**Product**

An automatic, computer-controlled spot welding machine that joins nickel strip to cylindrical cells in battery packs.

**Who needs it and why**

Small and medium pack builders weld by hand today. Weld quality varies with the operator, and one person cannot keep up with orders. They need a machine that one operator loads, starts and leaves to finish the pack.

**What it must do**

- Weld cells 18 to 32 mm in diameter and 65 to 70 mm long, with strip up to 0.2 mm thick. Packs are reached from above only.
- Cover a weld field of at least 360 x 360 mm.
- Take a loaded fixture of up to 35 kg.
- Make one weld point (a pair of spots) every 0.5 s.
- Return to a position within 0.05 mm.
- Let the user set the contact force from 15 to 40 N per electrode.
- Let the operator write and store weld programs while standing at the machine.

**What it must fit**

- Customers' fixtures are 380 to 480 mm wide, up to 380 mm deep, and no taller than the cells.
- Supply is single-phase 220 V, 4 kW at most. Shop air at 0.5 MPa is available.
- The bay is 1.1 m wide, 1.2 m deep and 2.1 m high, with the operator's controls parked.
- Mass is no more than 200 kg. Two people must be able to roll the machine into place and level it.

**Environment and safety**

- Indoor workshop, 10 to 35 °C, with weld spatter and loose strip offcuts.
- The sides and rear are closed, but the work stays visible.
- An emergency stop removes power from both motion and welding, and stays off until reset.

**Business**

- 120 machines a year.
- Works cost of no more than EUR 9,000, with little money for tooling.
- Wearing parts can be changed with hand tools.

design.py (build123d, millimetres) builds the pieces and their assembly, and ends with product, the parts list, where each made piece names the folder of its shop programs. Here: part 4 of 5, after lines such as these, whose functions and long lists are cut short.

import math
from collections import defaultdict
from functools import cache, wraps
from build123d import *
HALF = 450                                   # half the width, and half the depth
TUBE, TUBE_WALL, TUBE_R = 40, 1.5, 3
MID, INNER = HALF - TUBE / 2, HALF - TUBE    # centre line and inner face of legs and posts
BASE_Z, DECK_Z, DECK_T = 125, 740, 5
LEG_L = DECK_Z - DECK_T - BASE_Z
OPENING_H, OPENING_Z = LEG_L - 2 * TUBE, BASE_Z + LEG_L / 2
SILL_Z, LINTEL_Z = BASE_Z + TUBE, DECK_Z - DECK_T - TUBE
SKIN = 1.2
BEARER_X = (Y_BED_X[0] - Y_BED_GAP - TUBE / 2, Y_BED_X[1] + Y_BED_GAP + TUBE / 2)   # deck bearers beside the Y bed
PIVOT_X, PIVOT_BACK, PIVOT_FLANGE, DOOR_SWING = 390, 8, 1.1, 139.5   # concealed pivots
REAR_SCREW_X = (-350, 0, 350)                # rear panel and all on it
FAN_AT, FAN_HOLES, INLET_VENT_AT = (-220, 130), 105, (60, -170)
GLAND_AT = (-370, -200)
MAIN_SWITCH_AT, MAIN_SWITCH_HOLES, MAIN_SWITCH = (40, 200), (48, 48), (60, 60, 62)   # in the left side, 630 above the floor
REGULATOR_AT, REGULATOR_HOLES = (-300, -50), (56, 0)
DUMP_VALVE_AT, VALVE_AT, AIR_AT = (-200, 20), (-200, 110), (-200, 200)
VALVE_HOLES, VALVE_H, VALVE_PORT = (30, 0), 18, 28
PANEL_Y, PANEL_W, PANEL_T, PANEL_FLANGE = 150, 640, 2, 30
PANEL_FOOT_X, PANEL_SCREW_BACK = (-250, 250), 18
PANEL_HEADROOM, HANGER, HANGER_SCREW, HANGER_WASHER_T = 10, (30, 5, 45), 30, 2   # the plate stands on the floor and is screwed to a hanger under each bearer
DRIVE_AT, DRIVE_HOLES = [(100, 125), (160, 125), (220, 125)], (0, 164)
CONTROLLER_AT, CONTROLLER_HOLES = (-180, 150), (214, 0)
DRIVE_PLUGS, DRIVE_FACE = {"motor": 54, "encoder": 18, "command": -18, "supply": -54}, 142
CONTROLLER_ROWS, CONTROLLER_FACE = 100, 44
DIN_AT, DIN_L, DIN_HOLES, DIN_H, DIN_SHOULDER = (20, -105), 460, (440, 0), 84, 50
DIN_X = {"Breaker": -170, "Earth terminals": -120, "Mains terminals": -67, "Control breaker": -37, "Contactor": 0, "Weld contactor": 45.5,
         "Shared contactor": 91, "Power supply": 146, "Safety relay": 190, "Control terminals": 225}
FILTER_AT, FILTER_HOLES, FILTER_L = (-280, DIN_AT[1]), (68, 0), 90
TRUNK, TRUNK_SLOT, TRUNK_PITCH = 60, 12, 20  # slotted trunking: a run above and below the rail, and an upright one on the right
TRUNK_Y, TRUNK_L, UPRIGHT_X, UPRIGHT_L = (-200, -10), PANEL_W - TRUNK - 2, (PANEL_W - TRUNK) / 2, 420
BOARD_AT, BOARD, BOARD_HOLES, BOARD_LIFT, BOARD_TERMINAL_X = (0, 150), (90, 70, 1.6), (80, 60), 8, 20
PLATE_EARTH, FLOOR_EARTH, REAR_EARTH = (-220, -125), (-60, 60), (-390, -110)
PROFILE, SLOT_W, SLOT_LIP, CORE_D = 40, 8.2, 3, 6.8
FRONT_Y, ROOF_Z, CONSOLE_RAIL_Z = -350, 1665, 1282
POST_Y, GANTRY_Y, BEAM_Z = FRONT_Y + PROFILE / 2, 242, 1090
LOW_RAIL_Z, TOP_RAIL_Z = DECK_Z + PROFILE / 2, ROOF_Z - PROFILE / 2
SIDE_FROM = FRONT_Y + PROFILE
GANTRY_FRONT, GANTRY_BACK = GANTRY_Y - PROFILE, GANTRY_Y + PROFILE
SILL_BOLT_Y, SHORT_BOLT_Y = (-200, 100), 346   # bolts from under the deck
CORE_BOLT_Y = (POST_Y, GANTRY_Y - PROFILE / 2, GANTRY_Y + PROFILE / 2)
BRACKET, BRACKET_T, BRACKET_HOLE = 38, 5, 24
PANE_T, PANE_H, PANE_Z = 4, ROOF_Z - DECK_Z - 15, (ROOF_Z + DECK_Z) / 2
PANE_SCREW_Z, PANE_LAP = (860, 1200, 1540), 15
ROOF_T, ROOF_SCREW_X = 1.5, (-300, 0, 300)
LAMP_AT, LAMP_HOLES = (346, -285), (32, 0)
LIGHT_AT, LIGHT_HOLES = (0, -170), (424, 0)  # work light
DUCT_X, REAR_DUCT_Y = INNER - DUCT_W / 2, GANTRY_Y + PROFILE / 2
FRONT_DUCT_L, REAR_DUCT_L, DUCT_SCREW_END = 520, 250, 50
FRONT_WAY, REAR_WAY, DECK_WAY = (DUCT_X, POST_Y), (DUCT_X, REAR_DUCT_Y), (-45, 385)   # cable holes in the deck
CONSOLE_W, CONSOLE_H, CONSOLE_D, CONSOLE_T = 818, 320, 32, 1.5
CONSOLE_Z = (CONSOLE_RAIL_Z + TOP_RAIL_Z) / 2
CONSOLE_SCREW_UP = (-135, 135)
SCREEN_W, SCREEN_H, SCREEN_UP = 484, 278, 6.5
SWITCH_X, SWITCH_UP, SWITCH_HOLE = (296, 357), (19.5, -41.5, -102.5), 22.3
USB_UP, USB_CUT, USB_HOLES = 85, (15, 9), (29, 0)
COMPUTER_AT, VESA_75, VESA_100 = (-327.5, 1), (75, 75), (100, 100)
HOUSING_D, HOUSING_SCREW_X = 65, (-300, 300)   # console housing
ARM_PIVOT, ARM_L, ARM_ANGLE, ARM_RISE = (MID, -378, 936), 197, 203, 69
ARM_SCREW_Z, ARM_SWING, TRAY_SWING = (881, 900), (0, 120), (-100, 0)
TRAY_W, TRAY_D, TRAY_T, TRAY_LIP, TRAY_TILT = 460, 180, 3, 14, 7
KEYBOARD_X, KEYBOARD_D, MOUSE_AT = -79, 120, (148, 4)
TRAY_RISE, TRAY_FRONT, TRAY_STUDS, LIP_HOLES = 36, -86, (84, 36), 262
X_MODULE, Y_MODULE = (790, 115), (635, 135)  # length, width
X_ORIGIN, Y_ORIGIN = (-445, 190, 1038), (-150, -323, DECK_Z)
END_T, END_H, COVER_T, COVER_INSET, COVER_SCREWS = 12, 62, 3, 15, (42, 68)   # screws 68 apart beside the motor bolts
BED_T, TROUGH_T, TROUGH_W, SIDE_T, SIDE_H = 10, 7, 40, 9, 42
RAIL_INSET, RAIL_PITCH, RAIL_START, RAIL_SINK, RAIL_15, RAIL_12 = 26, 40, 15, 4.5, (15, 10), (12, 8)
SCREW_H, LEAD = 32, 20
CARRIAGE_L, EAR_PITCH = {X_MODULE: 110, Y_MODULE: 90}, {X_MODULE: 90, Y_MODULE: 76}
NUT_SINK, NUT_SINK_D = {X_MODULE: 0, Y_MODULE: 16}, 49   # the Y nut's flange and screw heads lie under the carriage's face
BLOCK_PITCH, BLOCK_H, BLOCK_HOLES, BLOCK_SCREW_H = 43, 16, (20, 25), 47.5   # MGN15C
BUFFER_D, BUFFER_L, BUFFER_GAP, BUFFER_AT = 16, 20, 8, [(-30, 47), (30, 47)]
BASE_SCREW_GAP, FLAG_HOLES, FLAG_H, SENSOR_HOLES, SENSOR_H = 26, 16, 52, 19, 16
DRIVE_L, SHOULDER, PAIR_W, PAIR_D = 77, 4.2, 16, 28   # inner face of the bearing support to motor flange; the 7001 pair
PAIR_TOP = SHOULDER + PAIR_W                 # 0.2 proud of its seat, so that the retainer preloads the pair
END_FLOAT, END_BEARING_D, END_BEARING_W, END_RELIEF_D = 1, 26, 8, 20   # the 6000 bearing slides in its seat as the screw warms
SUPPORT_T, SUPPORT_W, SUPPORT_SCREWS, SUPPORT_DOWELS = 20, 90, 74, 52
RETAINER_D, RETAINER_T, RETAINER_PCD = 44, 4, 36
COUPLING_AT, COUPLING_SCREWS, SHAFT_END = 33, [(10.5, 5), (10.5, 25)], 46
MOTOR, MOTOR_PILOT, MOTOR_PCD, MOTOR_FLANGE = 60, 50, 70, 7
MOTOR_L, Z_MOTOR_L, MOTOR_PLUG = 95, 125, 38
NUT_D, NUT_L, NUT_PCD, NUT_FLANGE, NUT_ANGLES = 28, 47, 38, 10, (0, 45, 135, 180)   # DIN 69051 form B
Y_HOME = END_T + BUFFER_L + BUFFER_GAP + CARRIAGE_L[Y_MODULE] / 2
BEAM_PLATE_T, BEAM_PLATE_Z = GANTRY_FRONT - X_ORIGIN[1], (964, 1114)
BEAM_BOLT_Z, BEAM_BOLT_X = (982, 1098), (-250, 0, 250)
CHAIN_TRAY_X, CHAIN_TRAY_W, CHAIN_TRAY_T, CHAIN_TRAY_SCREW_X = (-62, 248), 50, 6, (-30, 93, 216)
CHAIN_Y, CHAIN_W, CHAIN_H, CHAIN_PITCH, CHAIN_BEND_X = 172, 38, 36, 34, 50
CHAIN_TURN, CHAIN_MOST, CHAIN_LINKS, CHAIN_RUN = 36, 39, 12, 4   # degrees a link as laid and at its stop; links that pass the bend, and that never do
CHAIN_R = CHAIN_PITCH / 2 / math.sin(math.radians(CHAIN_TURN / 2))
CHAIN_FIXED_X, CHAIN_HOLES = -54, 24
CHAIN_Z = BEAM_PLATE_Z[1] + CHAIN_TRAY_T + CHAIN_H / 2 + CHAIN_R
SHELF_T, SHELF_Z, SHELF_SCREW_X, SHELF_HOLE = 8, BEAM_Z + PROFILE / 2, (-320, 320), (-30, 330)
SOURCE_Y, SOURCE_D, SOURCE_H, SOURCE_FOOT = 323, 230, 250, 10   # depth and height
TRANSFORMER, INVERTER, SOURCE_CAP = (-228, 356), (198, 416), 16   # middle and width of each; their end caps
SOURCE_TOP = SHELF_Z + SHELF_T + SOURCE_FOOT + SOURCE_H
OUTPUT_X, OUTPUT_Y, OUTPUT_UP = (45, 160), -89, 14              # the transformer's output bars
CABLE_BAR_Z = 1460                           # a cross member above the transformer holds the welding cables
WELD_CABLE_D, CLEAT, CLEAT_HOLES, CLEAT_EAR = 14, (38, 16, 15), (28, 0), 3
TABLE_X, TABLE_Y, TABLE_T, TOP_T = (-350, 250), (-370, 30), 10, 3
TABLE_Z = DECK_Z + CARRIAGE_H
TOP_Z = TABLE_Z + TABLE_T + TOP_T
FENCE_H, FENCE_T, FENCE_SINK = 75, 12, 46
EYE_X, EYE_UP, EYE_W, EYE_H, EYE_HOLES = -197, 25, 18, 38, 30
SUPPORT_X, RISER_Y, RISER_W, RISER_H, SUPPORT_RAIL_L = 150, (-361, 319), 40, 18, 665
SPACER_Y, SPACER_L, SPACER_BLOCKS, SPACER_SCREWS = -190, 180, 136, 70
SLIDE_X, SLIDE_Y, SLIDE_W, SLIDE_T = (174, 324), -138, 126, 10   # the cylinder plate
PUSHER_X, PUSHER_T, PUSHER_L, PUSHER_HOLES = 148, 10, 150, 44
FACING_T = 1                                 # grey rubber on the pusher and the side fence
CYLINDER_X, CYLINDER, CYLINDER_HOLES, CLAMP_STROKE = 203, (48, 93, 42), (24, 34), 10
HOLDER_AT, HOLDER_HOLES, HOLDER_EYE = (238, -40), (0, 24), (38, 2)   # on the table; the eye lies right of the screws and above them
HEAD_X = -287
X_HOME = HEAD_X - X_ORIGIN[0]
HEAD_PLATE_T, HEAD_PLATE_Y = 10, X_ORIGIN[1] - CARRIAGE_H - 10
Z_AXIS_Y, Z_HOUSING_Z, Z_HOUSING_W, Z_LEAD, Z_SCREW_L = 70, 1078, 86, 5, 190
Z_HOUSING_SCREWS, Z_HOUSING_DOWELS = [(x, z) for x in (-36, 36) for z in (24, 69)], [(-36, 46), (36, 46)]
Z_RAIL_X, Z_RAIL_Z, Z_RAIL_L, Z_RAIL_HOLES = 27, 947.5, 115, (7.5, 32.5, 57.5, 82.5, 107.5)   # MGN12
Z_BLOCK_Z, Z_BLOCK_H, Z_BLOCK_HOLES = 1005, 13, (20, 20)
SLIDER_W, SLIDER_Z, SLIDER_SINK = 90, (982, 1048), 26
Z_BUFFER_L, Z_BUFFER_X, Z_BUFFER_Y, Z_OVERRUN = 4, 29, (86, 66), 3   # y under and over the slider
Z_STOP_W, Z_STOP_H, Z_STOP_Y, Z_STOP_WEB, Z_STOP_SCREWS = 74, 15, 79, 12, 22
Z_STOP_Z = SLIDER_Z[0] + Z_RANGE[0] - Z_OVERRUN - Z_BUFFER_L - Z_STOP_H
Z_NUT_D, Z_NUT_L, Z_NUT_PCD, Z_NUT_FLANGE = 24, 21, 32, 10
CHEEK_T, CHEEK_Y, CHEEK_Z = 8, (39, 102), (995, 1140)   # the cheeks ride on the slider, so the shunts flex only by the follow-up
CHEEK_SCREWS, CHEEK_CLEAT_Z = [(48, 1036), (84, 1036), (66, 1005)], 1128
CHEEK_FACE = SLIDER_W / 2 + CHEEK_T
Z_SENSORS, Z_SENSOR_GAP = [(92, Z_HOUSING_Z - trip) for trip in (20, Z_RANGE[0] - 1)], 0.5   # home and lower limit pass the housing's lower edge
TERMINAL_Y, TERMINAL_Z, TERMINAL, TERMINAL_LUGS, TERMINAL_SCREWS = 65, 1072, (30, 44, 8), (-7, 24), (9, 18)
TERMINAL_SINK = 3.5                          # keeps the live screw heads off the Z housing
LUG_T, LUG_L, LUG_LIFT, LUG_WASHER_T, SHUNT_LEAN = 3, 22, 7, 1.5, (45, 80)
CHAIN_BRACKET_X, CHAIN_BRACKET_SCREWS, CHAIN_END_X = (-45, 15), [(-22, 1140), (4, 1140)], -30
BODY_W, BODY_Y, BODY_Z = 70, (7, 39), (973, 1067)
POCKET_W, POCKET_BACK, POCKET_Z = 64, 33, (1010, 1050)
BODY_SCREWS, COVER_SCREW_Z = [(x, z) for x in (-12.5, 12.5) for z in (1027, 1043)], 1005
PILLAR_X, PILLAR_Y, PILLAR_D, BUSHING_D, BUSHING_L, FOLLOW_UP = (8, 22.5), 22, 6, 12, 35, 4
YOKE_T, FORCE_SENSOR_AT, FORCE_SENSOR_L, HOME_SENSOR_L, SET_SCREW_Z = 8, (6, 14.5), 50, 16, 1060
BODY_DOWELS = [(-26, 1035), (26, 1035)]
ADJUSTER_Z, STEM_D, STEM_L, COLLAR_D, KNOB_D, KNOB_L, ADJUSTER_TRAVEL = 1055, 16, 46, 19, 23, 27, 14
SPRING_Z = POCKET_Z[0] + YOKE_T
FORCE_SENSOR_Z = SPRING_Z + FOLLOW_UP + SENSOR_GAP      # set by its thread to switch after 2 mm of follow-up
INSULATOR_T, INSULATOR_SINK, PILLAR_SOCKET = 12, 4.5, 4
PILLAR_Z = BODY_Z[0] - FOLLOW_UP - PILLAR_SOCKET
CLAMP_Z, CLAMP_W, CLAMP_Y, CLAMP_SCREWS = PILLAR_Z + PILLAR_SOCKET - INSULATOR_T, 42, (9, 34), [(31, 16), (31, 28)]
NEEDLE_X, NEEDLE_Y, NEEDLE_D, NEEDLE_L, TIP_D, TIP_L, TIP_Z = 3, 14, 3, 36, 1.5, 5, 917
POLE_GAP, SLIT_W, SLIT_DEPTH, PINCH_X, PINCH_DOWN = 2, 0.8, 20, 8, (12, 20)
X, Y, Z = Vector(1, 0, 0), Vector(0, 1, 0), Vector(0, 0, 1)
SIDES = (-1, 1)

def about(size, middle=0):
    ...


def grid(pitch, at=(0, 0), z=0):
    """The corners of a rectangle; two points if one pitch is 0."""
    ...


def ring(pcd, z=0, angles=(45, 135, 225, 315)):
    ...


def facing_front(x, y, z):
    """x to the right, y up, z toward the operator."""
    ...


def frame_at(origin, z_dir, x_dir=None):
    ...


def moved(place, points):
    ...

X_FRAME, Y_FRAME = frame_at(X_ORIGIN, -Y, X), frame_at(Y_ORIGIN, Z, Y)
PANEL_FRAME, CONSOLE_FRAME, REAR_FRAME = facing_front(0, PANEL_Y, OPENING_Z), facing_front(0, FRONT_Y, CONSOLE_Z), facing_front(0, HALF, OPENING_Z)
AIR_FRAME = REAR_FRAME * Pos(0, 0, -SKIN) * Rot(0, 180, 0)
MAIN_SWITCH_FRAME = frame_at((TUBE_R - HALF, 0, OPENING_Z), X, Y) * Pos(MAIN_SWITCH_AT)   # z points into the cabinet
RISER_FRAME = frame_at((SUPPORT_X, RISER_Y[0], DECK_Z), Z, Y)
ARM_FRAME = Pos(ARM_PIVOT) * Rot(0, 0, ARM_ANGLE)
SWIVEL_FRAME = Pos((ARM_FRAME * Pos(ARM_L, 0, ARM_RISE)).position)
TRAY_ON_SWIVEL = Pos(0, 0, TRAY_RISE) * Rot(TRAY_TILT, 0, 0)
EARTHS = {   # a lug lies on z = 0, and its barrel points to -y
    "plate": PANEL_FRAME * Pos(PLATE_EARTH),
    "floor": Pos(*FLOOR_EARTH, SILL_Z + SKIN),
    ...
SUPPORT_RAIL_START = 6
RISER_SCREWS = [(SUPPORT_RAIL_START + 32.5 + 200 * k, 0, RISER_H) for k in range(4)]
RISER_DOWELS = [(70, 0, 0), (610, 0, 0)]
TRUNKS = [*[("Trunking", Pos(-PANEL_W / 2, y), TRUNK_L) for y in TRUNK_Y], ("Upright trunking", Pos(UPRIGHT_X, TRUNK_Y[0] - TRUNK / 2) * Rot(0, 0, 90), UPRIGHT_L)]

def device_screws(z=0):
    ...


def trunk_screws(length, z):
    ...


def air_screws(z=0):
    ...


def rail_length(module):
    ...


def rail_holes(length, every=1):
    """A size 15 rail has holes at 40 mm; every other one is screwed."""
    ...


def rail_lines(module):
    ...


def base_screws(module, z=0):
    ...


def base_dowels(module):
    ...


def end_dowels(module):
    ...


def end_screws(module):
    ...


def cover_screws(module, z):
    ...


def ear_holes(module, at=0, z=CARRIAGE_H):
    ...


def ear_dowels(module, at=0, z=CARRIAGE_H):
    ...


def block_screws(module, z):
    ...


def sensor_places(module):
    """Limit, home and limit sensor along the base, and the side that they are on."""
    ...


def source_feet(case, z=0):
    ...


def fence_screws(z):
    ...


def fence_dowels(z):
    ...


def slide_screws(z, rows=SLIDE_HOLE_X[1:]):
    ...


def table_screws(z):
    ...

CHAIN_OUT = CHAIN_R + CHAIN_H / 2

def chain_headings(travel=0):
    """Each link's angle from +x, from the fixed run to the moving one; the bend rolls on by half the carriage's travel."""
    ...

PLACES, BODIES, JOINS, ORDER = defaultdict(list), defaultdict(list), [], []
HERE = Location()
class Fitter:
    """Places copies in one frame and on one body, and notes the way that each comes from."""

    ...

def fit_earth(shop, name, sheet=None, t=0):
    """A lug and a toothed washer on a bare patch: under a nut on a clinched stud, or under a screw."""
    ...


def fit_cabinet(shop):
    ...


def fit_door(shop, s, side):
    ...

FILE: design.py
def fit_electrics(shop):
    fit = shop.at(PANEL_FRAME).aside()
    plate = fit.put("Electrical plate")
    for point in grid(BOARD_HOLES, BOARD_AT, -PANEL_T):
        fit.put("Standoff", Pos(point), -Z, 15, press=[plate])
    for point in device_screws(-PANEL_T):
        fit.put("Clinch nut M4", frame_at(point, -Z), -Z, 15, press=[plate])
    fit_earth(fit, "plate", plate, PANEL_T)
    rail = fit.put("Device rail", Pos(DIN_AT))
    fit.screws("Button screw", 4, 6, grid(DIN_HOLES, DIN_AT, 1))   # the devices pass over their heads
    for name, x in DIN_X.items():
        fit.put(name, Pos(x, DIN_AT[1]), X, DIN_L, clamp=[rail])
    devices = [("Servo drive", at, DRIVE_HOLES) for at in DRIVE_AT] + [("Motion controller", CONTROLLER_AT, CONTROLLER_HOLES), ("Mains filter", FILTER_AT, FILTER_HOLES)]
    for name, at, holes in devices:
        fit.put(name, Pos(at))
        fit.screws("Button screw", 4, 6, grid(holes, at, 2))
    for name, place, length in TRUNKS:
        run = fit.at(place)
        channel = run.put(name)
        run.screws("Button screw", 4, 6, trunk_screws(length, 2), travel=TRUNK + 10)
        run.put(f"{name} lid", snap=[channel])
    fit.put("Relay board", Pos(*BOARD_AT, BOARD_LIFT))
    fit.screws("Button screw", 3, 8, grid(BOARD_HOLES, BOARD_AT, BOARD_LIFT + BOARD[2]))
    shop.bring(fit, "electrical plate", Y, 460)
    hangers = [(x, PANEL_Y + PANEL_T, LINTEL_Z - HANGER_SCREW) for x in BEARER_X]
    shop.drive("Wide washer", hangers, -Y)
    shop.screws("Button screw", 5, 12, moved(Pos(0, HANGER_WASHER_T), hangers), -Y)
    shop.drive("Tapping screw", [(x, PANEL_Y + PANEL_SCREW_BACK, SILL_Z + SKIN + PANEL_T) for x in PANEL_FOOT_X])


def fit_rear_panel(shop):
    fit = shop.at(REAR_FRAME).aside()
    panel, air = fit.put("Rear panel"), Fitter(AIR_FRAME, steps=fit.steps)
    for point in air_screws(-SKIN):
        air.put("Clinch nut M4", frame_at(point, -Z), -Z, 15, press=[panel])
    fit_earth(fit, "rear panel", panel, SKIN)
    fit.put("Cabinet fan", Pos(FAN_AT))
    fit.screws("Button screw", 4, 30, grid((FAN_HOLES, FAN_HOLES), FAN_AT, -SKIN), Z)
    fit.drive("Nut M4", grid((FAN_HOLES, FAN_HOLES), FAN_AT, 25))
    for name, at in (("Mains gland", GLAND_AT), ("Air gland", (-AIR_AT[0], AIR_AT[1]))):
        fit.drive(name, [(*at, -SKIN)], Z)
        fit.drive("Gland nut", [(*at, 0)])
    air.put("Air regulator", Pos(REGULATOR_AT))
    air.screws("Button screw", 4, 6, grid(REGULATOR_HOLES, REGULATOR_AT, 2))
    for name, at in (("Dump valve", DUMP_VALVE_AT), ("Clamp valve", VALVE_AT)):
        air.put(name, Pos(at))
        air.screws("Cap screw", 4, 25, grid(VALVE_HOLES, at, VALVE_H))
    shop.bring(fit, "rear panel", Y)
    shop.at(REAR_FRAME).drive("Tapping screw", [(x, y, -SKIN) for x in REAR_SCREW_X for y in about(LEG_L - TUBE)], Z)


def fit_thrust_bearing(fit, spindle, screw, turn=0):
    """In the frame of a ball screw."""
    fit.unit([("Thrust bearing outer", Pos(0, 0, SHOULDER)), ("Thrust bearing inner", Pos(0, 0, SHOULDER), spindle)], Z, DRIVE_L)
    fit.put("Bearing retainer", Pos(0, 0, PAIR_TOP))
    fit.screws("Button screw", 3, 10, ring(RETAINER_PCD, PAIR_TOP + RETAINER_T))
    fit.at(body=spindle).put("Bearing lock nut", Pos(0, 0, PAIR_TOP))
    bench = fit.at(Pos(0, 0, COUPLING_AT) * Rot(0, 0, turn), spindle).aside()
    coupling = bench.put("Coupling", clamp=[screw])
    bench.screws("Cap screw", 3, 12, [(x, 4, z) for x, z in COUPLING_SCREWS], -Y)
    fit.bring(bench, "coupling")
    return coupling


def fit_motor(fit, spindle, coupling, case, rotor, plugs):
    flange = frame_at((0, 0, DRIVE_L), -Z, plugs)
    JOINS.append([coupling, fit.unit([(case, flange), (rotor, flange, spindle)], Z, 35)[1], "clamp"])
    fit.screws("Cap screw", 5, 16, ring(MOTOR_PCD, DRIVE_L + MOTOR_FLANGE))


def fit_guide(fit, name, length, blocks, body):
    """In the frame of a size 15 rail. The blocks are run on after its screws are tight."""
    fit.put(name)
    fit.screws("Cap screw", 3, 12, [(x, 0, RAIL_15[1] - RAIL_SINK) for x in rail_holes(length, 2)], travel=60)
    for x in sorted(blocks, reverse=True):
        fit.at(body=body).put("Guide block", Pos(x, 0), -X, x + 25)


def fit_module(fit, axis, module, home, body, host):
    length, width = module
    spindle, support = f"{axis} spindle", length - DRIVE_L
    sensors, side = sensor_places(module)
    bench = fit.aside()
    base = bench.put(f"{axis} module base")
    bench.dowels(base, grid((0, SUPPORT_DOWELS), (support + SUPPORT_T / 2, 0), BED_T))
    for x, out in ((END_T, -X), (length - END_T, X)):
        bench.dowels(base, [(x, y, z) for y, z in end_dowels(module)], out)
    fit.dowels(host, base_dowels(module))
    fit.bring(bench, "module base")
    fit.screws("Button screw", 5, 16, base_screws(module, TROUGH_T))
    for y in rail_lines(module):
        fit_guide(fit.at(Pos(RAIL_START, y, BED_T)), f"{axis} guide rail", rail_length(module), about(BLOCK_PITCH, home - RAIL_START), body)

    train = fit.aside()
    slide, shaft = train.at(Pos(home, 0), body), frame_at((support, 0, SCREW_H), X, Y)
    nut = frame_at((home + CARRIAGE_L[module] / 2 - NUT_SINK[module], 0, SCREW_H), X, Y)
    slide.dowels(slide.put(f"{axis} carriage"), ear_dowels(module))
    screw, _ = train.unit([(f"{axis} ball screw", shaft, spindle), (f"{axis} ball nut", nut, body)], X, home + CARRIAGE_L[module])
    train.at(nut, body).screws("Cap screw", 5, 20, ring(NUT_PCD, NUT_FLANGE, NUT_ANGLES))
    train.at(shaft).put("Bearing support", Pos(0, -SCREW_H))
    coupling = fit_thrust_bearing(train.at(shaft), spindle, screw)
    train.drive("Rear buffer" if module == Y_MODULE else "Long buffer", [(support, y, z) for y, z in BUFFER_AT], X)
    journal = frame_at((END_T + END_FLOAT - END_BEARING_W, 0, SCREW_H), X, Y)
    _, inner = train.unit([("End bearing outer", journal), ("End bearing inner", journal, spindle)], -X, 20)
    JOINS.append([inner, screw, "press"])
    train.at(journal, spindle).put("End bearing clip", Pos(0, 0, -1.05), -X, 15, snap=[screw])
    fit.bring(train, "drive train", Z, 70)
    fit.at(Pos(home, 0), body).screws("Cap screw", 3, 25, block_screws(module, BLOCK_SCREW_H), travel=60)
    fit.screws("Cap screw", 5, 50, grid((0, SUPPORT_SCREWS), (support + SUPPORT_T / 2, 0), END_H - 11))

    end = fit.at(frame_at((0, 0, 0), X, Y)).aside()
    end.put(f"{axis} end plate")
    end.drive("Buffer", [(x, y, END_T) for x, y in BUFFER_AT])
    fit.bring(end, "end plate", -X, 30)
    fit.screws("Black screw", 4, 20, [(0, y, z) for y, z in end_screws(module)], X)
    fit.put(f"{axis} motor plate", frame_at((length, 0, 0), -X, -Y), X, 30)
    fit.screws("Black screw", 4, 20, [(length, y, z) for y, z in end_screws(module)], -X)
    fit_motor(fit.at(shaft), spindle, coupling, "Servo motor", "Servo rotor", -X)

    turn = Rot(0, 0, 90 - 90 * side)
    for x in sensors:
        sensor = fit.at(Pos(x, side * width / 2, SENSOR_H) * turn)
        sensor.put("Limit sensor", HERE, Y, 20)
        sensor.screws("Button screw", 3, 8, [(u, 3, 0) for u in about(SENSOR_HOLES)], -Y)
    flag = fit.at(Pos(home, side * width / 2) * turn, body)
    flag.put("Sensor flag")
    flag.screws("Button screw", 3, 6, [(u, 1, FLAG_H) for u in about(FLAG_HOLES)], -Y)
    fit.put(f"{axis} module cover", Pos(0, 0, END_H))
    fit.screws("Black screw", 4, 8, cover_screws(module, END_H + COVER_T))


def fit_table(shop):
    riser, table = shop.at(RISER_FRAME), shop.at(body="table")
    riser.dowels("Y bed-1", RISER_DOWELS)
    riser.put("Riser")
    riser.screws("Cap screw", 5, 20, moved(Pos(0, 0, -8), RISER_SCREWS))
    middle = SPACER_Y - RISER_Y[0]
    fit_guide(riser.at(Pos(SUPPORT_RAIL_START, 0, RISER_H)), "Support rail", SUPPORT_RAIL_L, about(SPACER_BLOCKS, middle - SUPPORT_RAIL_START), "table")
    spacer = riser.at(Pos(middle, 0, RISER_H + BLOCK_H), "table")
    spacer.put("Table spacer")
    spacer.screws("Cap screw", 3, 25, [point for x in about(SPACER_BLOCKS) for point in grid(BLOCK_HOLES, (x, 0), 21.5)])
    plate = table.put("Table plate", Pos(0, 0, TABLE_Z))
    table.screws("Cap screw", 5, 12, table_screws(TABLE_Z + TABLE_T - 5.5))
    table.dowels(plate, fence_dowels(TOP_Z), Z, "Fence dowel", 16)
    table.put("Table top", Pos(0, 0, TABLE_Z + TABLE_T))
    fence = table.at(facing_front(0, TABLE_Y[1], TOP_Z)).aside()
    fence.put("Rear fence")
    fence.put("Fixture sensor", Pos(EYE_X, EYE_UP), -Z, 20)
    fence.screws("Button screw", 3, 8, grid((EYE_HOLES, 0), (EYE_X, EYE_UP), -3), Z)
    table.bring(fence, "rear fence")
    side_fence = table.put("Side fence", Pos(TABLE_X[0], 0, TOP_Z))
    table.put("Fence facing", frame_at((TABLE_X[0] + FENCE_T, 0, TOP_Z), X, Y), X, glue=[side_fence])
    table.screws("Cap screw", 4, 40, sum(fence_screws(TOP_Z + FENCE_H - FENCE_SINK), []))

    clamp = table.at(Pos(0, SLIDE_Y, TOP_Z))
    clamp.put("Cylinder plate")
    table.drive("Washer", slide_screws(TOP_Z + SLIDE_T))
    table.screws("Cap screw", 5, 25, slide_screws(TOP_Z + SLIDE_T + 1))
    clamp.unit([("Clamp cylinder", Pos(CYLINDER_X, 0, SLIDE_T)), ("Clamp piston", Pos(CYLINDER_X, 0, SLIDE_T), "pusher")])
    clamp.screws("Cap screw", 4, 50, grid(CYLINDER_HOLES, (CYLINDER_X, 0), SLIDE_T + CYLINDER[2]))
    pusher = clamp.at(Pos(PUSHER_X, 0), "pusher")
    jaw = pusher.put("Pusher fence", HERE, -X)
    pusher.screws("Cap screw", 5, 12, [(5.5, y, SLIDE_T + CYLINDER[2] / 2) for y in about(PUSHER_HOLES)], X, 30)
    pusher.put("Pusher facing", frame_at((-FACING_T, 0, 0), X, Y), -X, glue=[jaw])
    holder = table.at(Pos(*HOLDER_AT, TOP_Z))
    holder.put("Conduit holder")
    holder.screws("Cap screw", 4, 16, grid(HOLDER_HOLES, z=4))


def fit_enclosure(shop):
    sill_top, rail_under = DECK_Z + PROFILE, ROOF_Z - PROFILE
    # Corner brackets of one side: the corner's y and z, and the ways that the two legs point.
    corners = [(y, z, dy, dz) for y, dy in ((SIDE_FROM, 1), (GANTRY_FRONT, -1), (GANTRY_BACK, 1), (INNER, -1)) for z, dz in ((sill_top, 1), (rail_under, -1)) if (y, dz) != (GANTRY_BACK, -1)]

    def post(name, s, y, depth):
        bench, x = shop.aside(), s * MID
        bench.put(name, Pos(x, y, DECK_Z))
        for dy in SIDES:
            face = y + dy * depth / 2
            heights = [z + dz * BRACKET_HOLE for at, z, _, dz in corners if at == face] + list(BEAM_BOLT_Z if face == GANTRY_FRONT else ())
            bench.slot_nuts(6, [(x, face, z) for z in heights], Y * dy, Z, ROOF_Z)
        if y != GANTRY_Y:
            bench.slot_nuts(5, [(s * HALF, y, z) for z in PANE_SCREW_Z], X * s, Z, ROOF_Z)
        if y == MID:
            bench.slot_nuts(5, [(x, HALF, z) for z in PANE_SCREW_Z], Y, Z, ROOF_Z)
        elif s > 0:
            slot, length = (POST_Y, FRONT_DUCT_L) if y == POST_Y else (REAR_DUCT_Y, REAR_DUCT_L)
            bench.slot_nuts(5, [(INNER, slot, DECK_Z + z) for z in (DUCT_SCREW_END, length - DUCT_SCREW_END)], -X, Z, ROOF_Z)
        if (s, y) == (1, POST_Y):
            bench.slot_nuts(6, [(x, FRONT_Y, z) for z in ARM_SCREW_Z], -Y, Z, ROOF_Z)
        return bench

    def lower(name, y, z, nuts=(), cores=(0,)):
        """The heads of its end screws slide down the posts' slots, and are tightened through the key holes."""
        bench = shop.aside()
        bench.put(name, frame_at((-INNER, y, z), X, Z))
        for d, points, out in nuts:
            bench.slot_nuts(d, points, out, X, INNER)
        for s in SIDES:
            bench.screws("Button screw", 8, 20, [(s * (INNER + SLOT_LIP), y + core, z) for core in cores], X * -s)
        shop.bring(bench, "cross member", Z, ROOF_Z - z + PROFILE)

    under = DECK_Z - DECK_T - TUBE_WALL
    for s in SIDES:
        shop.bring(post("Front post", s, POST_Y, PROFILE), "post")
        shop.bring(post("Gantry post", s, GANTRY_Y, 2 * PROFILE), "post")
        shop.screws("Cap screw", 8, 25, [(s * MID, y, under) for y in CORE_BOLT_Y], Z, 90)
        shop.by_way_of(X * -s * 80)
        for name, start, end, bolts in (("Long sill", SIDE_FROM, GANTRY_FRONT, SILL_BOLT_Y), ("Short sill", GANTRY_BACK, INNER, (SHORT_BOLT_Y,))):
            bench = shop.aside()
            bench.put(name, frame_at((s * MID, start, LOW_RAIL_Z), Y, X))
            bench.slot_nuts(8, [(s * MID, y, DECK_Z) for y in bolts], -Z, Y, end)
            bench.slot_nuts(6, [(s * MID, y, sill_top) for y in (start + BRACKET_HOLE, end - BRACKET_HOLE)], Z, Y, end)
            shop.bring(bench, "sill", X * s)
            shop.screws("Cap screw", 8, 16, [(s * MID, y, under) for y in bolts], Z, 90)
            shop.by_way_of(X * -s * 80)
        shop.bring(post("Rear post", s, MID, PROFILE), "post", Y)
        fit_brackets(shop, s, [corner for corner in corners if corner[3] > 0])

    roof_nuts = lambda y: (5, [(x, y, ROOF_Z) for x in ROOF_SCREW_X], Z)
    shelf_nuts = lambda y: (5, [(x, y, SHELF_Z) for x in SHELF_SCREW_X], Z)
    housing_nuts = lambda z: (5, [(x, SIDE_FROM, z) for x in HOUSING_SCREW_X], Y)
    lower("Cross member", MID, LOW_RAIL_Z)
    lower("Cross member", MID, BEAM_Z, [shelf_nuts(MID)])
    lower("Cross member", MID, TOP_RAIL_Z, [roof_nuts(MID)])
    lower("Gantry beam", GANTRY_Y, BEAM_Z, [shelf_nuts(CORE_BOLT_Y[1]), (6, [(x, GANTRY_FRONT, BEAM_Z) for x in BEAM_BOLT_X], -Y)], about(PROFILE))
    lower("Cross member", REAR_DUCT_Y, CABLE_BAR_Z, [(4, [point for cleat in BAR_CLEATS for point in moved(cleat, grid(CLEAT_HOLES))], -Y)])
    lower("Cross member", POST_Y, CONSOLE_RAIL_Z, [housing_nuts(CONSOLE_RAIL_Z)])
    for s in SIDES:
        shop.slot_nuts(5, [(s * INNER, POST_Y, CONSOLE_Z + up) for up in CONSOLE_SCREW_UP], X * -s, Z, ROOF_Z)
    lower("Cross member", POST_Y, TOP_RAIL_Z, [roof_nuts(POST_Y), housing_nuts(TOP_RAIL_Z)])
    upper = [corner for corner in corners if corner[3] < 0]
    for s in SIDES:
        bench = shop.aside()
        bench.put("Top side member", frame_at((s * MID, SIDE_FROM, TOP_RAIL_Z), Y, X))
        bench.slot_nuts(6, [(s * MID, y + dy * BRACKET_HOLE, z) for y, z, dy, _ in upper], -Z, Y, INNER)
        shop.bring(bench, "top side member")
        fit_brackets(shop, s, upper)
    for name, y in (("Front post", POST_Y), ("Rear post", MID)):
        for k, s in enumerate(SIDES):
            shop.put("Post cap", Pos(s * MID, y, ROOF_Z), press=[f"{name}-{k + 1}"])


def fit_brackets(shop, s, corners):
    for y, z, dy, dz in corners:
        bracket = shop.at(frame_at((s * MID, y, z), X * dy * dz, Y * dy))
        bracket.put("Corner bracket", HERE, Z * s * dy * dz)
        bracket.screws("Cap screw", 6, 16, [(BRACKET_HOLE, BRACKET_T, 0)], -Y, 55)
        bracket.screws("Cap screw", 6, 16, [(BRACKET_T, BRACKET_HOLE, 0)], -X, 52)


def fit_gantry(shop):
    face = X_ORIGIN[1]
    shop.put("Beam plate", facing_front(0, face, X_ORIGIN[2]), -Y)
    shop.screws("Cap screw", 6, 16, [(s * MID, face + 6.5, z) for s in SIDES for z in BEAM_BOLT_Z] + [(x, face + 6.5, BEAM_Z) for x in BEAM_BOLT_X], Y, 40)
    fit_earth(shop, "gantry")
    fit_module(shop.at(X_FRAME), "X", X_MODULE, X_HOME, "carriage", "Beam plate-1")
    top = BEAM_PLATE_Z[1] + CHAIN_TRAY_T
    shop.put("Chain tray", Pos(0, GANTRY_FRONT, BEAM_PLATE_Z[1]))
    shop.screws("Button screw", 4, 12, [(x, face + BEAM_PLATE_T / 2, top) for x in CHAIN_TRAY_SCREW_X])


def side_frame(s, x, y, z):
    """On the head's left or right: x is the machine's y, and z points outward."""
    return frame_at((s * x, y, z), X * s, Y)


def lug_frames(s):
    """The lugs of one side, from the head's middle: the welding cable's, and the two of the shunt."""
    face, y = CHEEK_FACE + TERMINAL[2], TERMINAL_Y + TERMINAL_LUGS[0]
    low, high = about(TERMINAL_LUGS[1], TERMINAL_Z)
    return [frame_at((s * x, y, z), X * s, Y * s) * Rot(0, 0, turn) for x, y, z, turn in ((face, y, high, 0), (face, y, low, 180 + s * SHUNT_LEAN[0]), (CLAMP_W, PILLAR_Y, CLAMP_Z - 6, -s * SHUNT_LEAN[1]))]


def fit_z_drive(shop):
    fit = shop.at(Pos(HEAD_X, 0), "carriage")
    head, back = fit.at(body="head"), HEAD_PLATE_Y + HEAD_PLATE_T
    plate = facing_front(0, HEAD_PLATE_Y, X_ORIGIN[2])
    bench = fit.aside()
    bench.dowels(bench.put("Head plate", plate), [(x, HEAD_PLATE_Y, Z_HOUSING_Z + z) for x, z in Z_HOUSING_DOWELS], -Y)
    bench.put("Chain bracket", Pos(0, back, CHAIN_Z + CHAIN_OUT), Y)
    bench.screws("Button screw", 4, 8, [(x, back + 2, z) for x, z in CHAIN_BRACKET_SCREWS], -Y)
    for s in SIDES:
        rail = bench.at(frame_at((s * Z_RAIL_X, HEAD_PLATE_Y, Z_RAIL_Z), -Y, Z))
        rail.put("Z guide rail")
        rail.screws("Cap screw", 3, 12, [(x, 0, RAIL_12[1] - RAIL_SINK) for x in Z_RAIL_HOLES])
        rail.at(body="head").put("Z guide block", Pos(Z_BLOCK_Z - Z_RAIL_Z, 0), -X, 80)
    bench.put("Z stop", Pos(0, Z_STOP_Y, Z_STOP_Z), -Z)
    bench.screws("Cap screw", 5, 20, grid((Z_STOP_SCREWS, 0), (0, HEAD_PLATE_Y - Z_STOP_WEB), Z_STOP_Z + Z_STOP_H / 2), Y)
    bench.drive("Z buffer", grid((2 * Z_BUFFER_X, 0), (0, Z_BUFFER_Y[0]), Z_STOP_Z + Z_STOP_H))
    fit.bring(bench, "head plate", -Y)
    fit.at(plate).screws("Cap screw", 5, 12, ear_holes(X_MODULE, z=-5.5))

    train, shaft = fit.aside(), Pos(0, Z_AXIS_Y, Z_HOUSING_Z)
    nut = Pos(0, Z_AXIS_Y, SLIDER_Z[0]) * Rot(180, 0, 0)
    slider = train.at(body="head")
    slider.dowels(slider.put("Z slider", Pos(0, Z_AXIS_Y, SLIDER_Z[0])), [(x, BODY_Y[1], z) for x, z in BODY_DOWELS], -Y)
    slider.drive("Z buffer", grid((2 * Z_BUFFER_X, 0), (0, Z_BUFFER_Y[1]), SLIDER_Z[1]))
    screw, _ = train.unit([("Z ball screw", shaft, "Z spindle"), ("Z ball nut", nut, "head")], -Z, 150)
    train.at(nut, "head").screws("Cap screw", 4, 16, ring(Z_NUT_PCD, Z_NUT_FLANGE))
    train.put("Z housing", shaft)
    fit_motor(train.at(shaft), "Z spindle", fit_thrust_bearing(train.at(shaft), "Z spindle", screw, 90), "Z servo motor", "Z servo rotor", -X)
    fit.bring(train, "drive train", -Y)
    fit.screws("Cap screw", 5, 50, [(x, Z_AXIS_Y - MOTOR / 2 + 24, Z_HOUSING_Z + z) for x, z in Z_HOUSING_SCREWS], Y)
    head.screws("Cap screw", 3, 30, [(x, BODY_Y[1] + SLIDER_SINK, z) for s in SIDES for x, z, _ in grid(Z_BLOCK_HOLES, (s * Z_RAIL_X, Z_BLOCK_Z))], Y)

    for s, name in zip(SIDES, ("Left cheek", "Right cheek")):
        bench = head.aside()
        bench.put(name, frame_at((s * (CHEEK_FACE - CHEEK_T / 2), 0, TERMINAL_Z), X, Y))
        terminal = bench.at(side_frame(s, CHEEK_FACE, TERMINAL_Y, TERMINAL_Z))
        terminal.put("Terminal bar", Pos(0, 0, TERMINAL[2] / 2), Z, 20)
        terminal.screws("Button screw", 4, 12, grid((0, TERMINAL_SCREWS[1]), (TERMINAL_SCREWS[0], 0), TERMINAL_SINK - CHEEK_T), Z)
        head.bring(bench, "cheek", X * s, 20)
        head.screws("Button screw", 4, 16, [(s * CHEEK_FACE, y, z) for y, z in CHEEK_SCREWS], X * -s)
        for lug in lug_frames(s)[:2]:
            fit_lug(head.at(lug))
        fit_cleat(head.at(side_frame(s, CHEEK_FACE, TERMINAL_Y + TERMINAL_LUGS[0], CHEEK_CLEAT_Z)))
    for name, at in zip(("Z home sensor", "Z limit sensor"), Z_SENSORS):
        head.drive(name, [(-Z_HOUSING_W / 2 - Z_SENSOR_GAP, *at)], X)
        head.drive("Sensor nut", [(-CHEEK_FACE, *at)], X)


def fit_lug(fit):
    """A conical washer keeps the joint tight as the copper warms and settles."""
    fit.put("Cable lug", HERE, Z, 20)
    fit.put("Lug washer", Pos(0, 0, LUG_T), Z, 20)
    fit.screws("Cap screw", 6, 12, [(0, 0, LUG_T + LUG_WASHER_T)], travel=24)


def fit_cleat(fit):
    """It grips a welding cable behind its lug, so that crimp and screw carry no pull and no bending."""
    fit.put("Cleat seat", HERE, Z, 30)
    fit.put("Cleat cap", Pos(0, 0, CLEAT[2]), Z, 30)
    fit.screws("Cap screw", 4, 25, grid(CLEAT_HOLES, z=CLEAT[2] + CLEAT_EAR))

def fit_head(shop):
    fit = shop.at(Pos(HEAD_X, 0), "head")
    bench = fit.aside()
    body = bench.put("Head body", Pos(0, 0, BODY_Z[0]))
    for s, side in zip(SIDES, ("left", "right")):
        pillars = [(s * x, PILLAR_Y) for x in PILLAR_X]
        for point in pillars:
            bench.put("Ball bushing", Pos(*point, BODY_Z[0]), -Z, 40, glue=[body])   # retaining compound
        electrode = bench.at(body=f"{side} electrode")
        foot = electrode.aside()
        foot.put("Clamp insulator", Pos(0, PILLAR_Y, CLAMP_Z) * Rot(0, 0, 90 - 90 * s))
        foot.drive("Pillar", [(*point, PILLAR_Z) for point in pillars])
        foot.screws("Cap screw", 3, 8, [(*point, CLAMP_Z + INSULATOR_SINK) for point in pillars], Z)
        clamp = foot.put(f"{side.title()} needle clamp", Pos(0, 0, CLAMP_Z), -Z)
        foot.screws("Cap screw", 4, 20, [(s * x, y, CLAMP_Z - 12) for x, y in CLAMP_SCREWS], Z)
        foot.put("Needle", Pos(s * NEEDLE_X, NEEDLE_Y, TIP_Z), -Z, 40, clamp=[clamp])
        foot.screws("Cap screw", 3, 12, [(s * PINCH_X, CLAMP_Y[0], CLAMP_Z - z) for z in PINCH_DOWN], Y)
        fit_lug(foot.at(lug_frames(s)[2]))
        electrode.bring(foot, "electrode", -Z, 50)
        electrode.put("Yoke", Pos(s * sum(PILLAR_X) / 2, PILLAR_Y, POCKET_Z[0]), -Y, 30)
        electrode.screws("Cap screw", 3, 12, [(*point, SPRING_Z) for point in pillars])
        bench.put("Electrode spring", Pos(*pillars[1], SPRING_Z))
        bench.at(body=f"{side} adjuster").put("Force adjuster", Pos(*pillars[1], ADJUSTER_Z), Z, 30)
        bench.drive("Adjuster lock screw", [(s * (PILLAR_X[1] + STEM_D / 2 + 5), PILLAR_Y, SET_SCREW_Z)], X * -s)
        bench.put("Force sensor", Pos(s * FORCE_SENSOR_AT[0], FORCE_SENSOR_AT[1], FORCE_SENSOR_Z), Z, 50)
        bench.put("Sensor nut", Pos(s * FORCE_SENSOR_AT[0], FORCE_SENSOR_AT[1], BODY_Z[1]) * Rot(0, 0, 30), Z, 15)
    fit.bring(bench, "welding head", -Y)
    fit.screws("Cap screw", 4, 12, [(x, POCKET_BACK, z) for x, z in BODY_SCREWS], Y)
    fit.put("Head cover", Pos(0, BODY_Y[0], BODY_Z[0]), -Y)
    fit.screws("Button screw", 3, 6, [(0, BODY_Y[0] - 1, COVER_SCREW_Z)], Y)


CHAIN_BODIES = ["frame", *[f"chain link {k + 1}" for k in range(CHAIN_LINKS)], "carriage"]


def chain_frames():
    """The fixed run, each link and the moving run."""
    pivot, frames = Vector(CHAIN_BEND_X - 2 * CHAIN_PITCH, CHAIN_Y, CHAIN_Z - CHAIN_R), []
    for heading in chain_headings():
        frames.append(Pos(pivot) * Rot(0, -heading, 0))
        pivot = (frames[-1] * Pos(CHAIN_PITCH, 0)).position
    return frames


def fit_chain(shop):
    fixed, *links, moving = chain_frames()
    shop.unit([("Drag chain fixed run", fixed), ("Drag chain moving run", moving, "carriage")], X)
    shop.screws("Button screw", 4, 8, grid((0, CHAIN_HOLES), (CHAIN_FIXED_X, CHAIN_Y), CHAIN_Z - CHAIN_OUT + 2))
    shop.at(body="carriage").screws("Button screw", 4, 6, grid((0, CHAIN_HOLES), (HEAD_X + CHAIN_END_X, CHAIN_Y), CHAIN_Z + CHAIN_OUT + 2))
    for body, frame in zip(CHAIN_BODIES[1:], links):   # each link's eyes spring open over the pins before them
        shop.steps.append({"put": [shop.copy("Drag chain link", frame, body)], "in_place": "opened"})


def fit_source(shop):
    top = SHELF_Z + SHELF_T
    shop.put("Source shelf", Pos(0, SOURCE_Y, SHELF_Z), Y, 260)
    shop.screws("Button screw", 5, 16, [(x, y, top) for x in SHELF_SCREW_X for y in (CORE_BOLT_Y[1], MID)])
    for name, case in (("Welding transformer", TRANSFORMER), ("Welding inverter", INVERTER)):
        fit = shop.at(Pos(case[0], SOURCE_Y, top))
        fit.put(name, HERE, Y, 260)
        fit.screws("Cap screw", 6, 16, [foot for foot in source_feet(case, -SHELF_T) if foot[1] > 0], Z)
    for lug, cleat in zip(OUTPUT_LUGS, BAR_CLEATS):
        fit_lug(shop.at(lug))
        fit_cleat(shop.at(cleat))


def fit_console(shop):
    fit, back = shop.at(CONSOLE_FRAME), -CONSOLE_T
    bench = fit.aside()
    fit_earth(bench, "console", bench.put("Console panel", Rot(180, 0, 0)), CONSOLE_T)
    fit.bring(bench, "console panel")
    for s in SIDES:
        points = [(s * CONSOLE_W / 2, up, -PROFILE / 2) for up in CONSOLE_SCREW_UP]
        fit.unit([("Washer", frame_at(point, X * s)) for point in points], -Z, 30)
        fit.screws("Button screw", 5, 12, moved(Pos(-s * CONSOLE_T, 0), points), X * s)
    heads = [("Selector knob", 35), ("Selector knob", -45), ("Manual button", 0), ("Reset button", 0), ("Start button", 0), ("Emergency stop button", 0)]
    for (name, turn), point in zip(heads, [(x, up) for up in SWITCH_UP for x in SWITCH_X]):
        switch = fit.at(Pos(point))
        switch.at(Rot(0, 0, turn)).unit([("Switch bezel",), (name,)])
        switch.put("Contact block", Pos(0, 0, back), -Z)
    for x in SWITCH_X:
        fit.put("USB socket", Pos(x, USB_UP, back), -Z)
        fit.screws("Black screw", 3, 8, grid(USB_HOLES, (x, USB_UP)))
    fit.put("Computer", Pos(*COMPUTER_AT, back), -Z)
    fit.screws("Black screw", 4, 8, grid(VESA_75, COMPUTER_AT))
    bench = fit.aside()
    bench.put("Console housing")
    bench.unit([("Monitor", Pos(0, SCREEN_UP, back)), ("Screen", Pos(0, SCREEN_UP, back))])
    bench.screws("Button screw", 4, 8, grid(VESA_100, (0, SCREEN_UP), back - HOUSING_D), Z)
    fit.bring(bench, "monitor", -Z)
    fit.screws("Button screw", 5, 12, [(x, z - CONSOLE_Z, back - PROFILE) for x in HOUSING_SCREW_X for z in (CONSOLE_RAIL_Z, TOP_RAIL_Z)], Z, 60)
    for name, y, length, out in (("Front duct", POST_Y, FRONT_DUCT_L, Y * -60), ("Rear duct", REAR_DUCT_Y, REAR_DUCT_L, Z * 55)):
        run = shop.at(Pos(INNER, y, DECK_Z))
        channel = run.put(name, HERE, -X, 45)
        run.by_way_of(out)
        run.screws("Button screw", 5, 12, [(-1.5, 0, z) for z in (DUCT_SCREW_END, length - DUCT_SCREW_END)], X, 50)
        run.put(f"{name} lid", HERE, -X, 45, snap=[channel])
        run.by_way_of(out)
    for way in (FRONT_WAY, REAR_WAY, DECK_WAY):
        shop.put("Cable bush", Pos(*way, DECK_Z - DECK_T), -Z, 50, snap=["Deck-1"])


def fit_covers(shop):
    roof = shop.at(Pos(0, 0, ROOF_Z)).aside()
    roof.put("Roof")
    roof.unit([("Signal lamp", Pos(*LAMP_AT, ROOF_T)), ("Signal lamp lens", Pos(*LAMP_AT, ROOF_T))])
    roof.screws("Button screw", 4, 10, grid(LAMP_HOLES, LAMP_AT), Z)
    roof.put("Work light", Pos(LIGHT_AT) * Rot(180, 0, 0), -Z)
    roof.screws("Button screw", 4, 8, grid(LIGHT_HOLES, LIGHT_AT, ROOF_T))
    roof.drive("Nut M4", grid(LIGHT_HOLES, LIGHT_AT, -2), Z)
    shop.bring(roof, "roof")
    shop.screws("Button screw", 5, 12, [(x, y, ROOF_Z + ROOF_T) for x in ROOF_SCREW_X for y in (POST_Y, MID)])
    panes = [("Side window", frame_at((s * HALF, (POST_Y + MID) / 2, PANE_Z), X * s, Y * s), MID - POST_Y) for s in SIDES] + [("Rear window", frame_at((0, HALF, PANE_Z), Y, -X), 2 * MID)]
    for name, place, between in panes:
        window, points = shop.at(place), [(x, z - PANE_Z, PANE_T) for x in about(between) for z in PANE_SCREW_Z]
        window.put(name)
        window.drive("Window washer", points)
        window.screws("Button screw", 5, 16, moved(Pos(0, 0, 1.2), points))


def fit_keyboard(shop):
    shop.unit([("Arm bracket", Pos(ARM_PIVOT)), ("Keyboard arm", ARM_FRAME, "keyboard arm"), ("Tray swivel", SWIVEL_FRAME, "keyboard tray")], -Y)
    shop.screws("Cap screw", 6, 16, [(MID, FRONT_Y - 6, z) for z in ARM_SCREW_Z], Y)
    fit = shop.at(SWIVEL_FRAME * TRAY_ON_SWIVEL, "keyboard tray")
    bench = fit.aside()
    tray = bench.put("Keyboard tray")
    for point in grid(TRAY_STUDS, z=TRAY_T):
        bench.put("Tray stud", frame_at(point, -Z), Z, 15, press=[tray])
    fit.bring(bench, "tray", Z, 20)
    for point in grid(TRAY_STUDS, z=-4):
        fit.drive("Nut M4", [point], Z, 12)
    lip = TRAY_FRONT + TRAY_T
    fit.put("Keyboard", Pos(KEYBOARD_X, lip + TRAY_T + KEYBOARD_D / 2, TRAY_T), rests=[tray])
    mat = fit.put("Mouse pad", Pos(*MOUSE_AT, TRAY_T), glue=[tray])
    fit.put("Mouse", Pos(MOUSE_AT[0] + 5, lip + 54, TRAY_T + 2), rests=[mat])


OUTPUT_LUGS = [facing_front(TRANSFORMER[0] + x, SOURCE_Y + OUTPUT_Y, SOURCE_TOP + OUTPUT_UP) for x in OUTPUT_X]
BAR_CLEATS = [facing_front(TRANSFORMER[0] + x, GANTRY_Y, CABLE_BAR_Z) for x in OUTPUT_X]
SHOP = Fitter()
fit_cabinet(SHOP)
fit_module(SHOP.at(Y_FRAME), "Y", Y_MODULE, Y_HOME, "table", "Y bed-1")
fit_table(SHOP)
fit_enclosure(SHOP)
fit_door(SHOP, -1, "left")
fit_door(SHOP, 1, "right")
fit_electrics(SHOP)
fit_gantry(SHOP)
fit_z_drive(SHOP)
fit_head(SHOP)
fit_chain(SHOP)
fit_console(SHOP)
fit_source(SHOP)
fit_covers(SHOP)
fit_rear_panel(SHOP)
fit_keyboard(SHOP)


# ================================================================ Cables and air tubes

def lead(d, *route, finish="black rubber"):
    """A cable with all its cores, through corner points, bent at 4 diameters, or at 3 between close corners. A body's name holds for the points after it."""
    corners, body = [], "frame"
    for item in route:
        if isinstance(item, str):
            body = item
        elif not corners or (Vector(item) - corners[-1][1]).length > 0.1:
            corners.append((body, Vector(item)))
    legs = [b[1] - a[1] for a, b in zip(corners, corners[1:])]
    through = [(*corners[0], legs[0])]
    for (body, corner), before, after in zip(corners[1:], legs, legs[1:]):
        back = max(3 * d, min(4 * d, before.length / 2, after.length / 2)) * math.tan(math.radians(before.get_angle(after)) / 2)
        start, end = corner - before.normalized() * back, corner + after.normalized() * back
        if (start - through[-1][1]).dot(before.normalized()) > 1:
            through.append((body, start, before))
        if back > 1:
            through.append((body, end, after))
    if (corners[-1][1] - through[-1][1]).dot(legs[-1].normalized()) < 1:
        through.pop()
    return curve(d, *through, (*corners[-1], legs[-1]), finish=finish)


def curve(d, *through, finish="black rubber"):
    return {"d": d, "finish": finish, "through": [[body, [round(v, 2) for v in Vector(point)], [round(v, 4) for v in Vector(way).normalized()]] for body, point, way in through]}


TAKEN = defaultdict(int)   # how many leads already lie in each slot of the trunking


def into_trunk(x, run, *route, height=None):
    """On the electrical plate: from a terminal through a slot to the middle of a run. The leads of one slot lie above each other."""
    TAKEN[x, run, route[0][1] > run] += 1
    height = height or 2 + 10 * TAKEN[x, run, route[0][1] > run]
    return [(*point, height)[:3] for point in (*route, (x, run))]


def drive_plug(k, name):
    x, y = DRIVE_AT[k][0], DRIVE_AT[k][1] + DRIVE_PLUGS[name]
    out, under = DRIVE_FACE + 32 + DRIVE_PLUGS[name] / 5, TRUNK_Y[1] + TRUNK / 2 + 12
    return into_trunk(x, TRUNK_Y[1], (x, y, DRIVE_FACE), (x, y, out), (x, under, out), (x, under))


def controller_plug(row, k):
    x, y, out = CONTROLLER_AT[0] + TRUNK_PITCH * (k - 4), CONTROLLER_AT[1] + row * CONTROLLER_ROWS / 2, CONTROLLER_FACE + 22 + 4 * row
    return into_trunk(x, TRUNK_Y[1], (x, y, CONTROLLER_FACE), (x, y, out), (x, TRUNK_Y[1] + TRUNK, out), (x, TRUNK_Y[1] + TRUNK))


def rail_terminal(name, way, across=0):
    """way: 1 on top of the device, -1 under it; across: which slot, from the one nearest its middle."""
    x = TRUNK_PITCH * (math.floor(DIN_X[name] / TRUNK_PITCH + 0.5) + across)
    return into_trunk(x, TRUNK_Y[way > 0], (x, DIN_AT[1] + way * DIN_H / 2))


def filter_terminal(way):
    return into_trunk(FILTER_AT[0], TRUNK_Y[way > 0], (FILTER_AT[0], FILTER_AT[1] + way * FILTER_L / 2))


def board_terminal(across, way):
    x, y, beside = BOARD_AT[0] + across * BOARD_TERMINAL_X, BOARD_AT[1] + way * (BOARD[1] / 2 - 1), BOARD_AT[0] + across * 3 * TRUNK_PITCH
    route = [(x, y), (x, y + 20), (beside, y + 20)] if way > 0 else [(x, y)]
    return into_trunk(route[-1][0], TRUNK_Y[1], *route, height=BOARD_LIFT + BOARD[2] + 3)


def laid(terminal):
    """Spreads the leads over the width of their run."""
    x, y, z = terminal[-1]
    return [*terminal[:-1], (x, y + 5 * (x // TRUNK_PITCH % 5 - 2), z)]


def to_upright(terminal):
    *route, (x, y, z) = laid(terminal)
    return [*route, (x, y, z), (UPRIGHT_X + terminal[-1][1] - y, y, z)]


def patch(d, one, other, finish="grey rubber"):
    """Between two terminals of the electrical plate: along their run, or by way of the upright one."""
    if one[-1][1] == other[-1][1]:
        one = laid(one)
        other = [*other[:-1], (other[-1][0], one[-1][1], other[-1][2])]
    else:
        one, other = to_upright(one), laid(other)
        other.append((one[-1][0], *other[-1][1:]))
    return lead(d, *moved(PANEL_FRAME, one + other[::-1]), finish=finish)


def out_at_top(terminal):
    """From a terminal out of the top of the upright run."""
    route = to_upright(terminal)
    x, _, z = route[-1]
    return moved(PANEL_FRAME, [*route, (x, TRUNK_Y[0] + UPRIGHT_L + z / 2 + UPRIGHT_X - x, z)])


def out_at_left(terminal):
    """From a terminal out of the left end of its run."""
    route = laid(terminal)
    return moved(PANEL_FRAME, [*route, (-PANEL_W / 2, *route[-1][1:])])


def lane(way, k, lanes=8):
    """One of the places side by side in a deck hole; 0 is its middle."""
    x, y, _ = ring(20 if k else 0, angles=[360 * (k - 0.5) / lanes])[0]
    return way[0] + x, way[1] + y


def down_to(point, terminal, way_out=out_at_top):
    """From a place in the cabinet's plan into the trunking, and on to a terminal."""
    route = way_out(terminal)
    x, y, z = route[-1]
    corner = [(point[0], y, z)] if abs(point[0] - x) > TRUNK_PITCH else []
    return [(*point, z), *corner, *reversed(route)]


def from_console(d, k, start, terminal, finish="grey rubber"):
    """Behind the console's lower member, into the front duct and down it."""
    x, y = lane(FRONT_WAY, k, 9)
    behind, top = SIDE_FROM + 14 + (y - POST_Y) / 2, DECK_Z + FRONT_DUCT_L
    start, gate = start(behind), max(x, DUCT_X - 2)
    return lead(d, *start, (gate, behind, start[-1][2]), (gate, behind, top - 12), (gate, y, top - 58), *down_to((x, y), terminal), finish=finish)


def from_shelf(k, terminal):
    """Down through the shelf, along its underside and down the rear duct."""
    x, y = lane(REAR_WAY, k)
    hole, under = (SHELF_HOLE[0], SHELF_HOLE[1] - 32 + 8 * k), BEAM_Z - 45
    return hole, [(*hole, under), (x - 110, hole[1], under), (x - 60, y, under), (x, y, under), *down_to((x, y), terminal)]


def through_chain(d, k, across, out, start, terminal):
    """From the carriage through the drag chain, and back between the two cases."""
    y, r = CHAIN_Y + across, CHAIN_R + out
    hole, rest = from_shelf(k, terminal)
    low, turn, left = CHAIN_Z - r, CHAIN_FIXED_X - 38 + across, HEAD_X + CHAIN_BRACKET_X[0] - 36 - across
    gap = SHELF_HOLE[0] - across
    upper = lead(d, *start(left, CHAIN_Z + r), "carriage", (left, y, CHAIN_Z + r), (HEAD_X + CHAIN_BRACKET_X[0], y, CHAIN_Z + r))
    bend = curve(d, *[(body, (frame * Pos(CHAIN_PITCH / 2, across, -out)).position, (frame * Pos(-X)).position - frame.position) for body, frame in zip(CHAIN_BODIES, chain_frames())][::-1])
    lower = lead(d, (CHAIN_FIXED_X, y, low), (turn, y, low), (turn, y, low + 52), (gap, y, low + 52), (gap, hole[1], low + 52), (gap, *rest[0][1:]), *rest[1:])
    return {**upper, "through": upper["through"] + bend["through"] + lower["through"]}


def from_inverter(d, k, up, terminal):
    hole, rest = from_shelf(k, terminal)
    z = SHELF_Z + up
    return lead(d, (INVERTER[0] - INVERTER[1] / 2, hole[1], z + 30), (*hole, z), *rest)


def from_deck(d, k, start, terminal):
    """Through the hole beside the Y motor, and round the electrical plate."""
    x, y = lane(DECK_WAY, k)
    rest = down_to((PANEL_W / 2 + 25 + 3 * k, y), terminal)
    return lead(d, *start, (x, y, start[-1][2]), (x, y, rest[0][2]), *rest)


def motor_plug(frame, module, across):
    return moved(frame, [(module[0] + MOTOR_L - 12, -MOTOR_PLUG - out, SCREW_H + across) for out in (0, 22)])


def from_x_motor(d, k, across, terminal):
    x, y = lane(REAR_WAY, k)
    z = BEAM_PLATE_Z[0] - 14
    return lead(d, *motor_plug(X_FRAME, X_MODULE, across), (x, X_ORIGIN[1] - 8, z), (x, y, z), *down_to((x, y), terminal))


def sensor_leads(frame, module):
    """The harness from sensor to sensor, and where it leaves the last one."""
    places, side = sensor_places(module)
    ends = [moved(frame, [(x + s * 6, side * (module[1] / 2 + 11), SENSOR_H) for s in SIDES]) for x in places]
    return [lead(3, a[1], b[0]) for a, b in zip(ends, ends[1:])], ends[-1][1]


def welding_leads(s):
    """One pole: welding cable, flexible shunt and voltage sense wire."""
    electrode = "left electrode" if s < 0 else "right electrode"
    barrel = lambda lug: (lug * Pos(0, LUG_L, LUG_LIFT)).position
    top, shunt, clamp = (barrel(Pos(HEAD_X, 0) * lug) for lug in lug_frames(s))
    _, leaves, arrives = (Plane(lug).y_dir for lug in lug_frames(s))
    source = barrel(OUTPUT_LUGS[s > 0])
    # The cable rises from a cleat at each end to a free arch, which takes up all of X and Z.
    across = Vector(top.X - source.X, top.Y - source.Y, 0)
    spring = Vector(source.X, source.Y, CABLE_BAR_Z + PROFILE / 2)
    arch = [("frame", spring, Z), ("frame", spring + across / 2 + Z * 120, across), ("carriage", spring + across - Z * 30, -Z), ("head", Vector(top.X, top.Y, CHEEK_Z[1]), -Z)]
    # The shunt, of 0.05 mm strands in a silicone sleeve, is one even bow between two lugs that both ride on Z.
    chord = Vector(0, clamp.Y - shunt.Y, clamp.Z - shunt.Z)
    belly = shunt + chord / 2 + X.cross(chord) / 2 * math.tan(math.radians(sum(SHUNT_LEAN) / 4))
    bow = [("head", shunt, leaves), ("head", belly, clamp - shunt), (electrode, clamp, -arrives)]
    sense = Vector(INVERTER[0] - INVERTER[1] / 2 + 30 - 8 * s, source.Y - 14, SOURCE_TOP)
    beside = [(body, point + shift, way) for (body, point, way), shift in zip(arch + bow, (Y * -14, Vector(6 * s, 0, -7), X * 9 * s, X * 12 * s, X * 9 * s, X * 7.5 * s, X * 5 * s))]
    tail = lead(2, sense, sense + Z * (52 - 3 * s), (spring.X, sense.Y, SOURCE_TOP + 52 - 3 * s), beside[0][1])["through"]
    return [curve(WELD_CABLE_D, ("frame", source, Z), *arch, ("head", top, -Z)), curve(12, *bow), curve(2, *tail, *beside[1:])]


def main_switch_terminal(way, across=0):
    """The supply's terminals face the rear, the load's the floor."""
    return moved(MAIN_SWITCH_FRAME, [(MAIN_SWITCH[0] / 2, across, 50) if way > 0 else (across, -MAIN_SWITCH[1] / 2, 50)])[0]


def earth_leads():
    """The cord's earth, and each touchable metal assembly near 220 V, has its own lead to the earth terminals."""
    green = "green plastic"
    tail = lambda name, length=30: moved(EARTHS[name], [(0, -16, 3), (0, -16 - length, 3)])
    bar = lambda way, across: rail_terminal("Earth terminals", way, across)
    floor, rear, gantry, console, cord = tail("floor"), tail("rear panel"), tail("gantry")[0], tail("console")[0], main_switch_terminal(-1, -20)
    x, y = lane(REAR_WAY, 0.5)
    left = -PANEL_W / 2 - 30
    return [lead(4, cord, *down_to(cord[:2], bar(1, -1), out_at_left), finish=green),
            patch(3, into_trunk(PLATE_EARTH[0], TRUNK_Y[0], (PLATE_EARTH[0], PLATE_EARTH[1] - 16, 3)), bar(-1, -1), green),
            lead(3, *floor, (left, *floor[1][1:]), *down_to((left, floor[1][1]), bar(-1, -1), out_at_left), finish=green),
            lead(3, *rear, *down_to(rear[1][:2], bar(1, 0), out_at_left), finish=green),
            lead(3, gantry, (x, *gantry[1:]), (x, y, gantry[2]), *down_to((x, y), bar(1, 1)), finish=green),
            from_console(3, 7, lambda behind: [console, (console[0], behind, console[2])], bar(1, 1), green),
            *[lead(3, door, *tail(door), (s * (PIVOT_X + 8), 50 - HALF, OPENING_Z - 75), "frame",
                   (s * (PIVOT_X - 35), 85 - HALF, OPENING_Z - 75), *down_to((s * (PIVOT_X - 35), 85 - HALF), bar(-1, 0), way_out), finish=green)
              for s, door, way_out in zip(SIDES, ("left door", "right door"), (out_at_left, out_at_top))]]
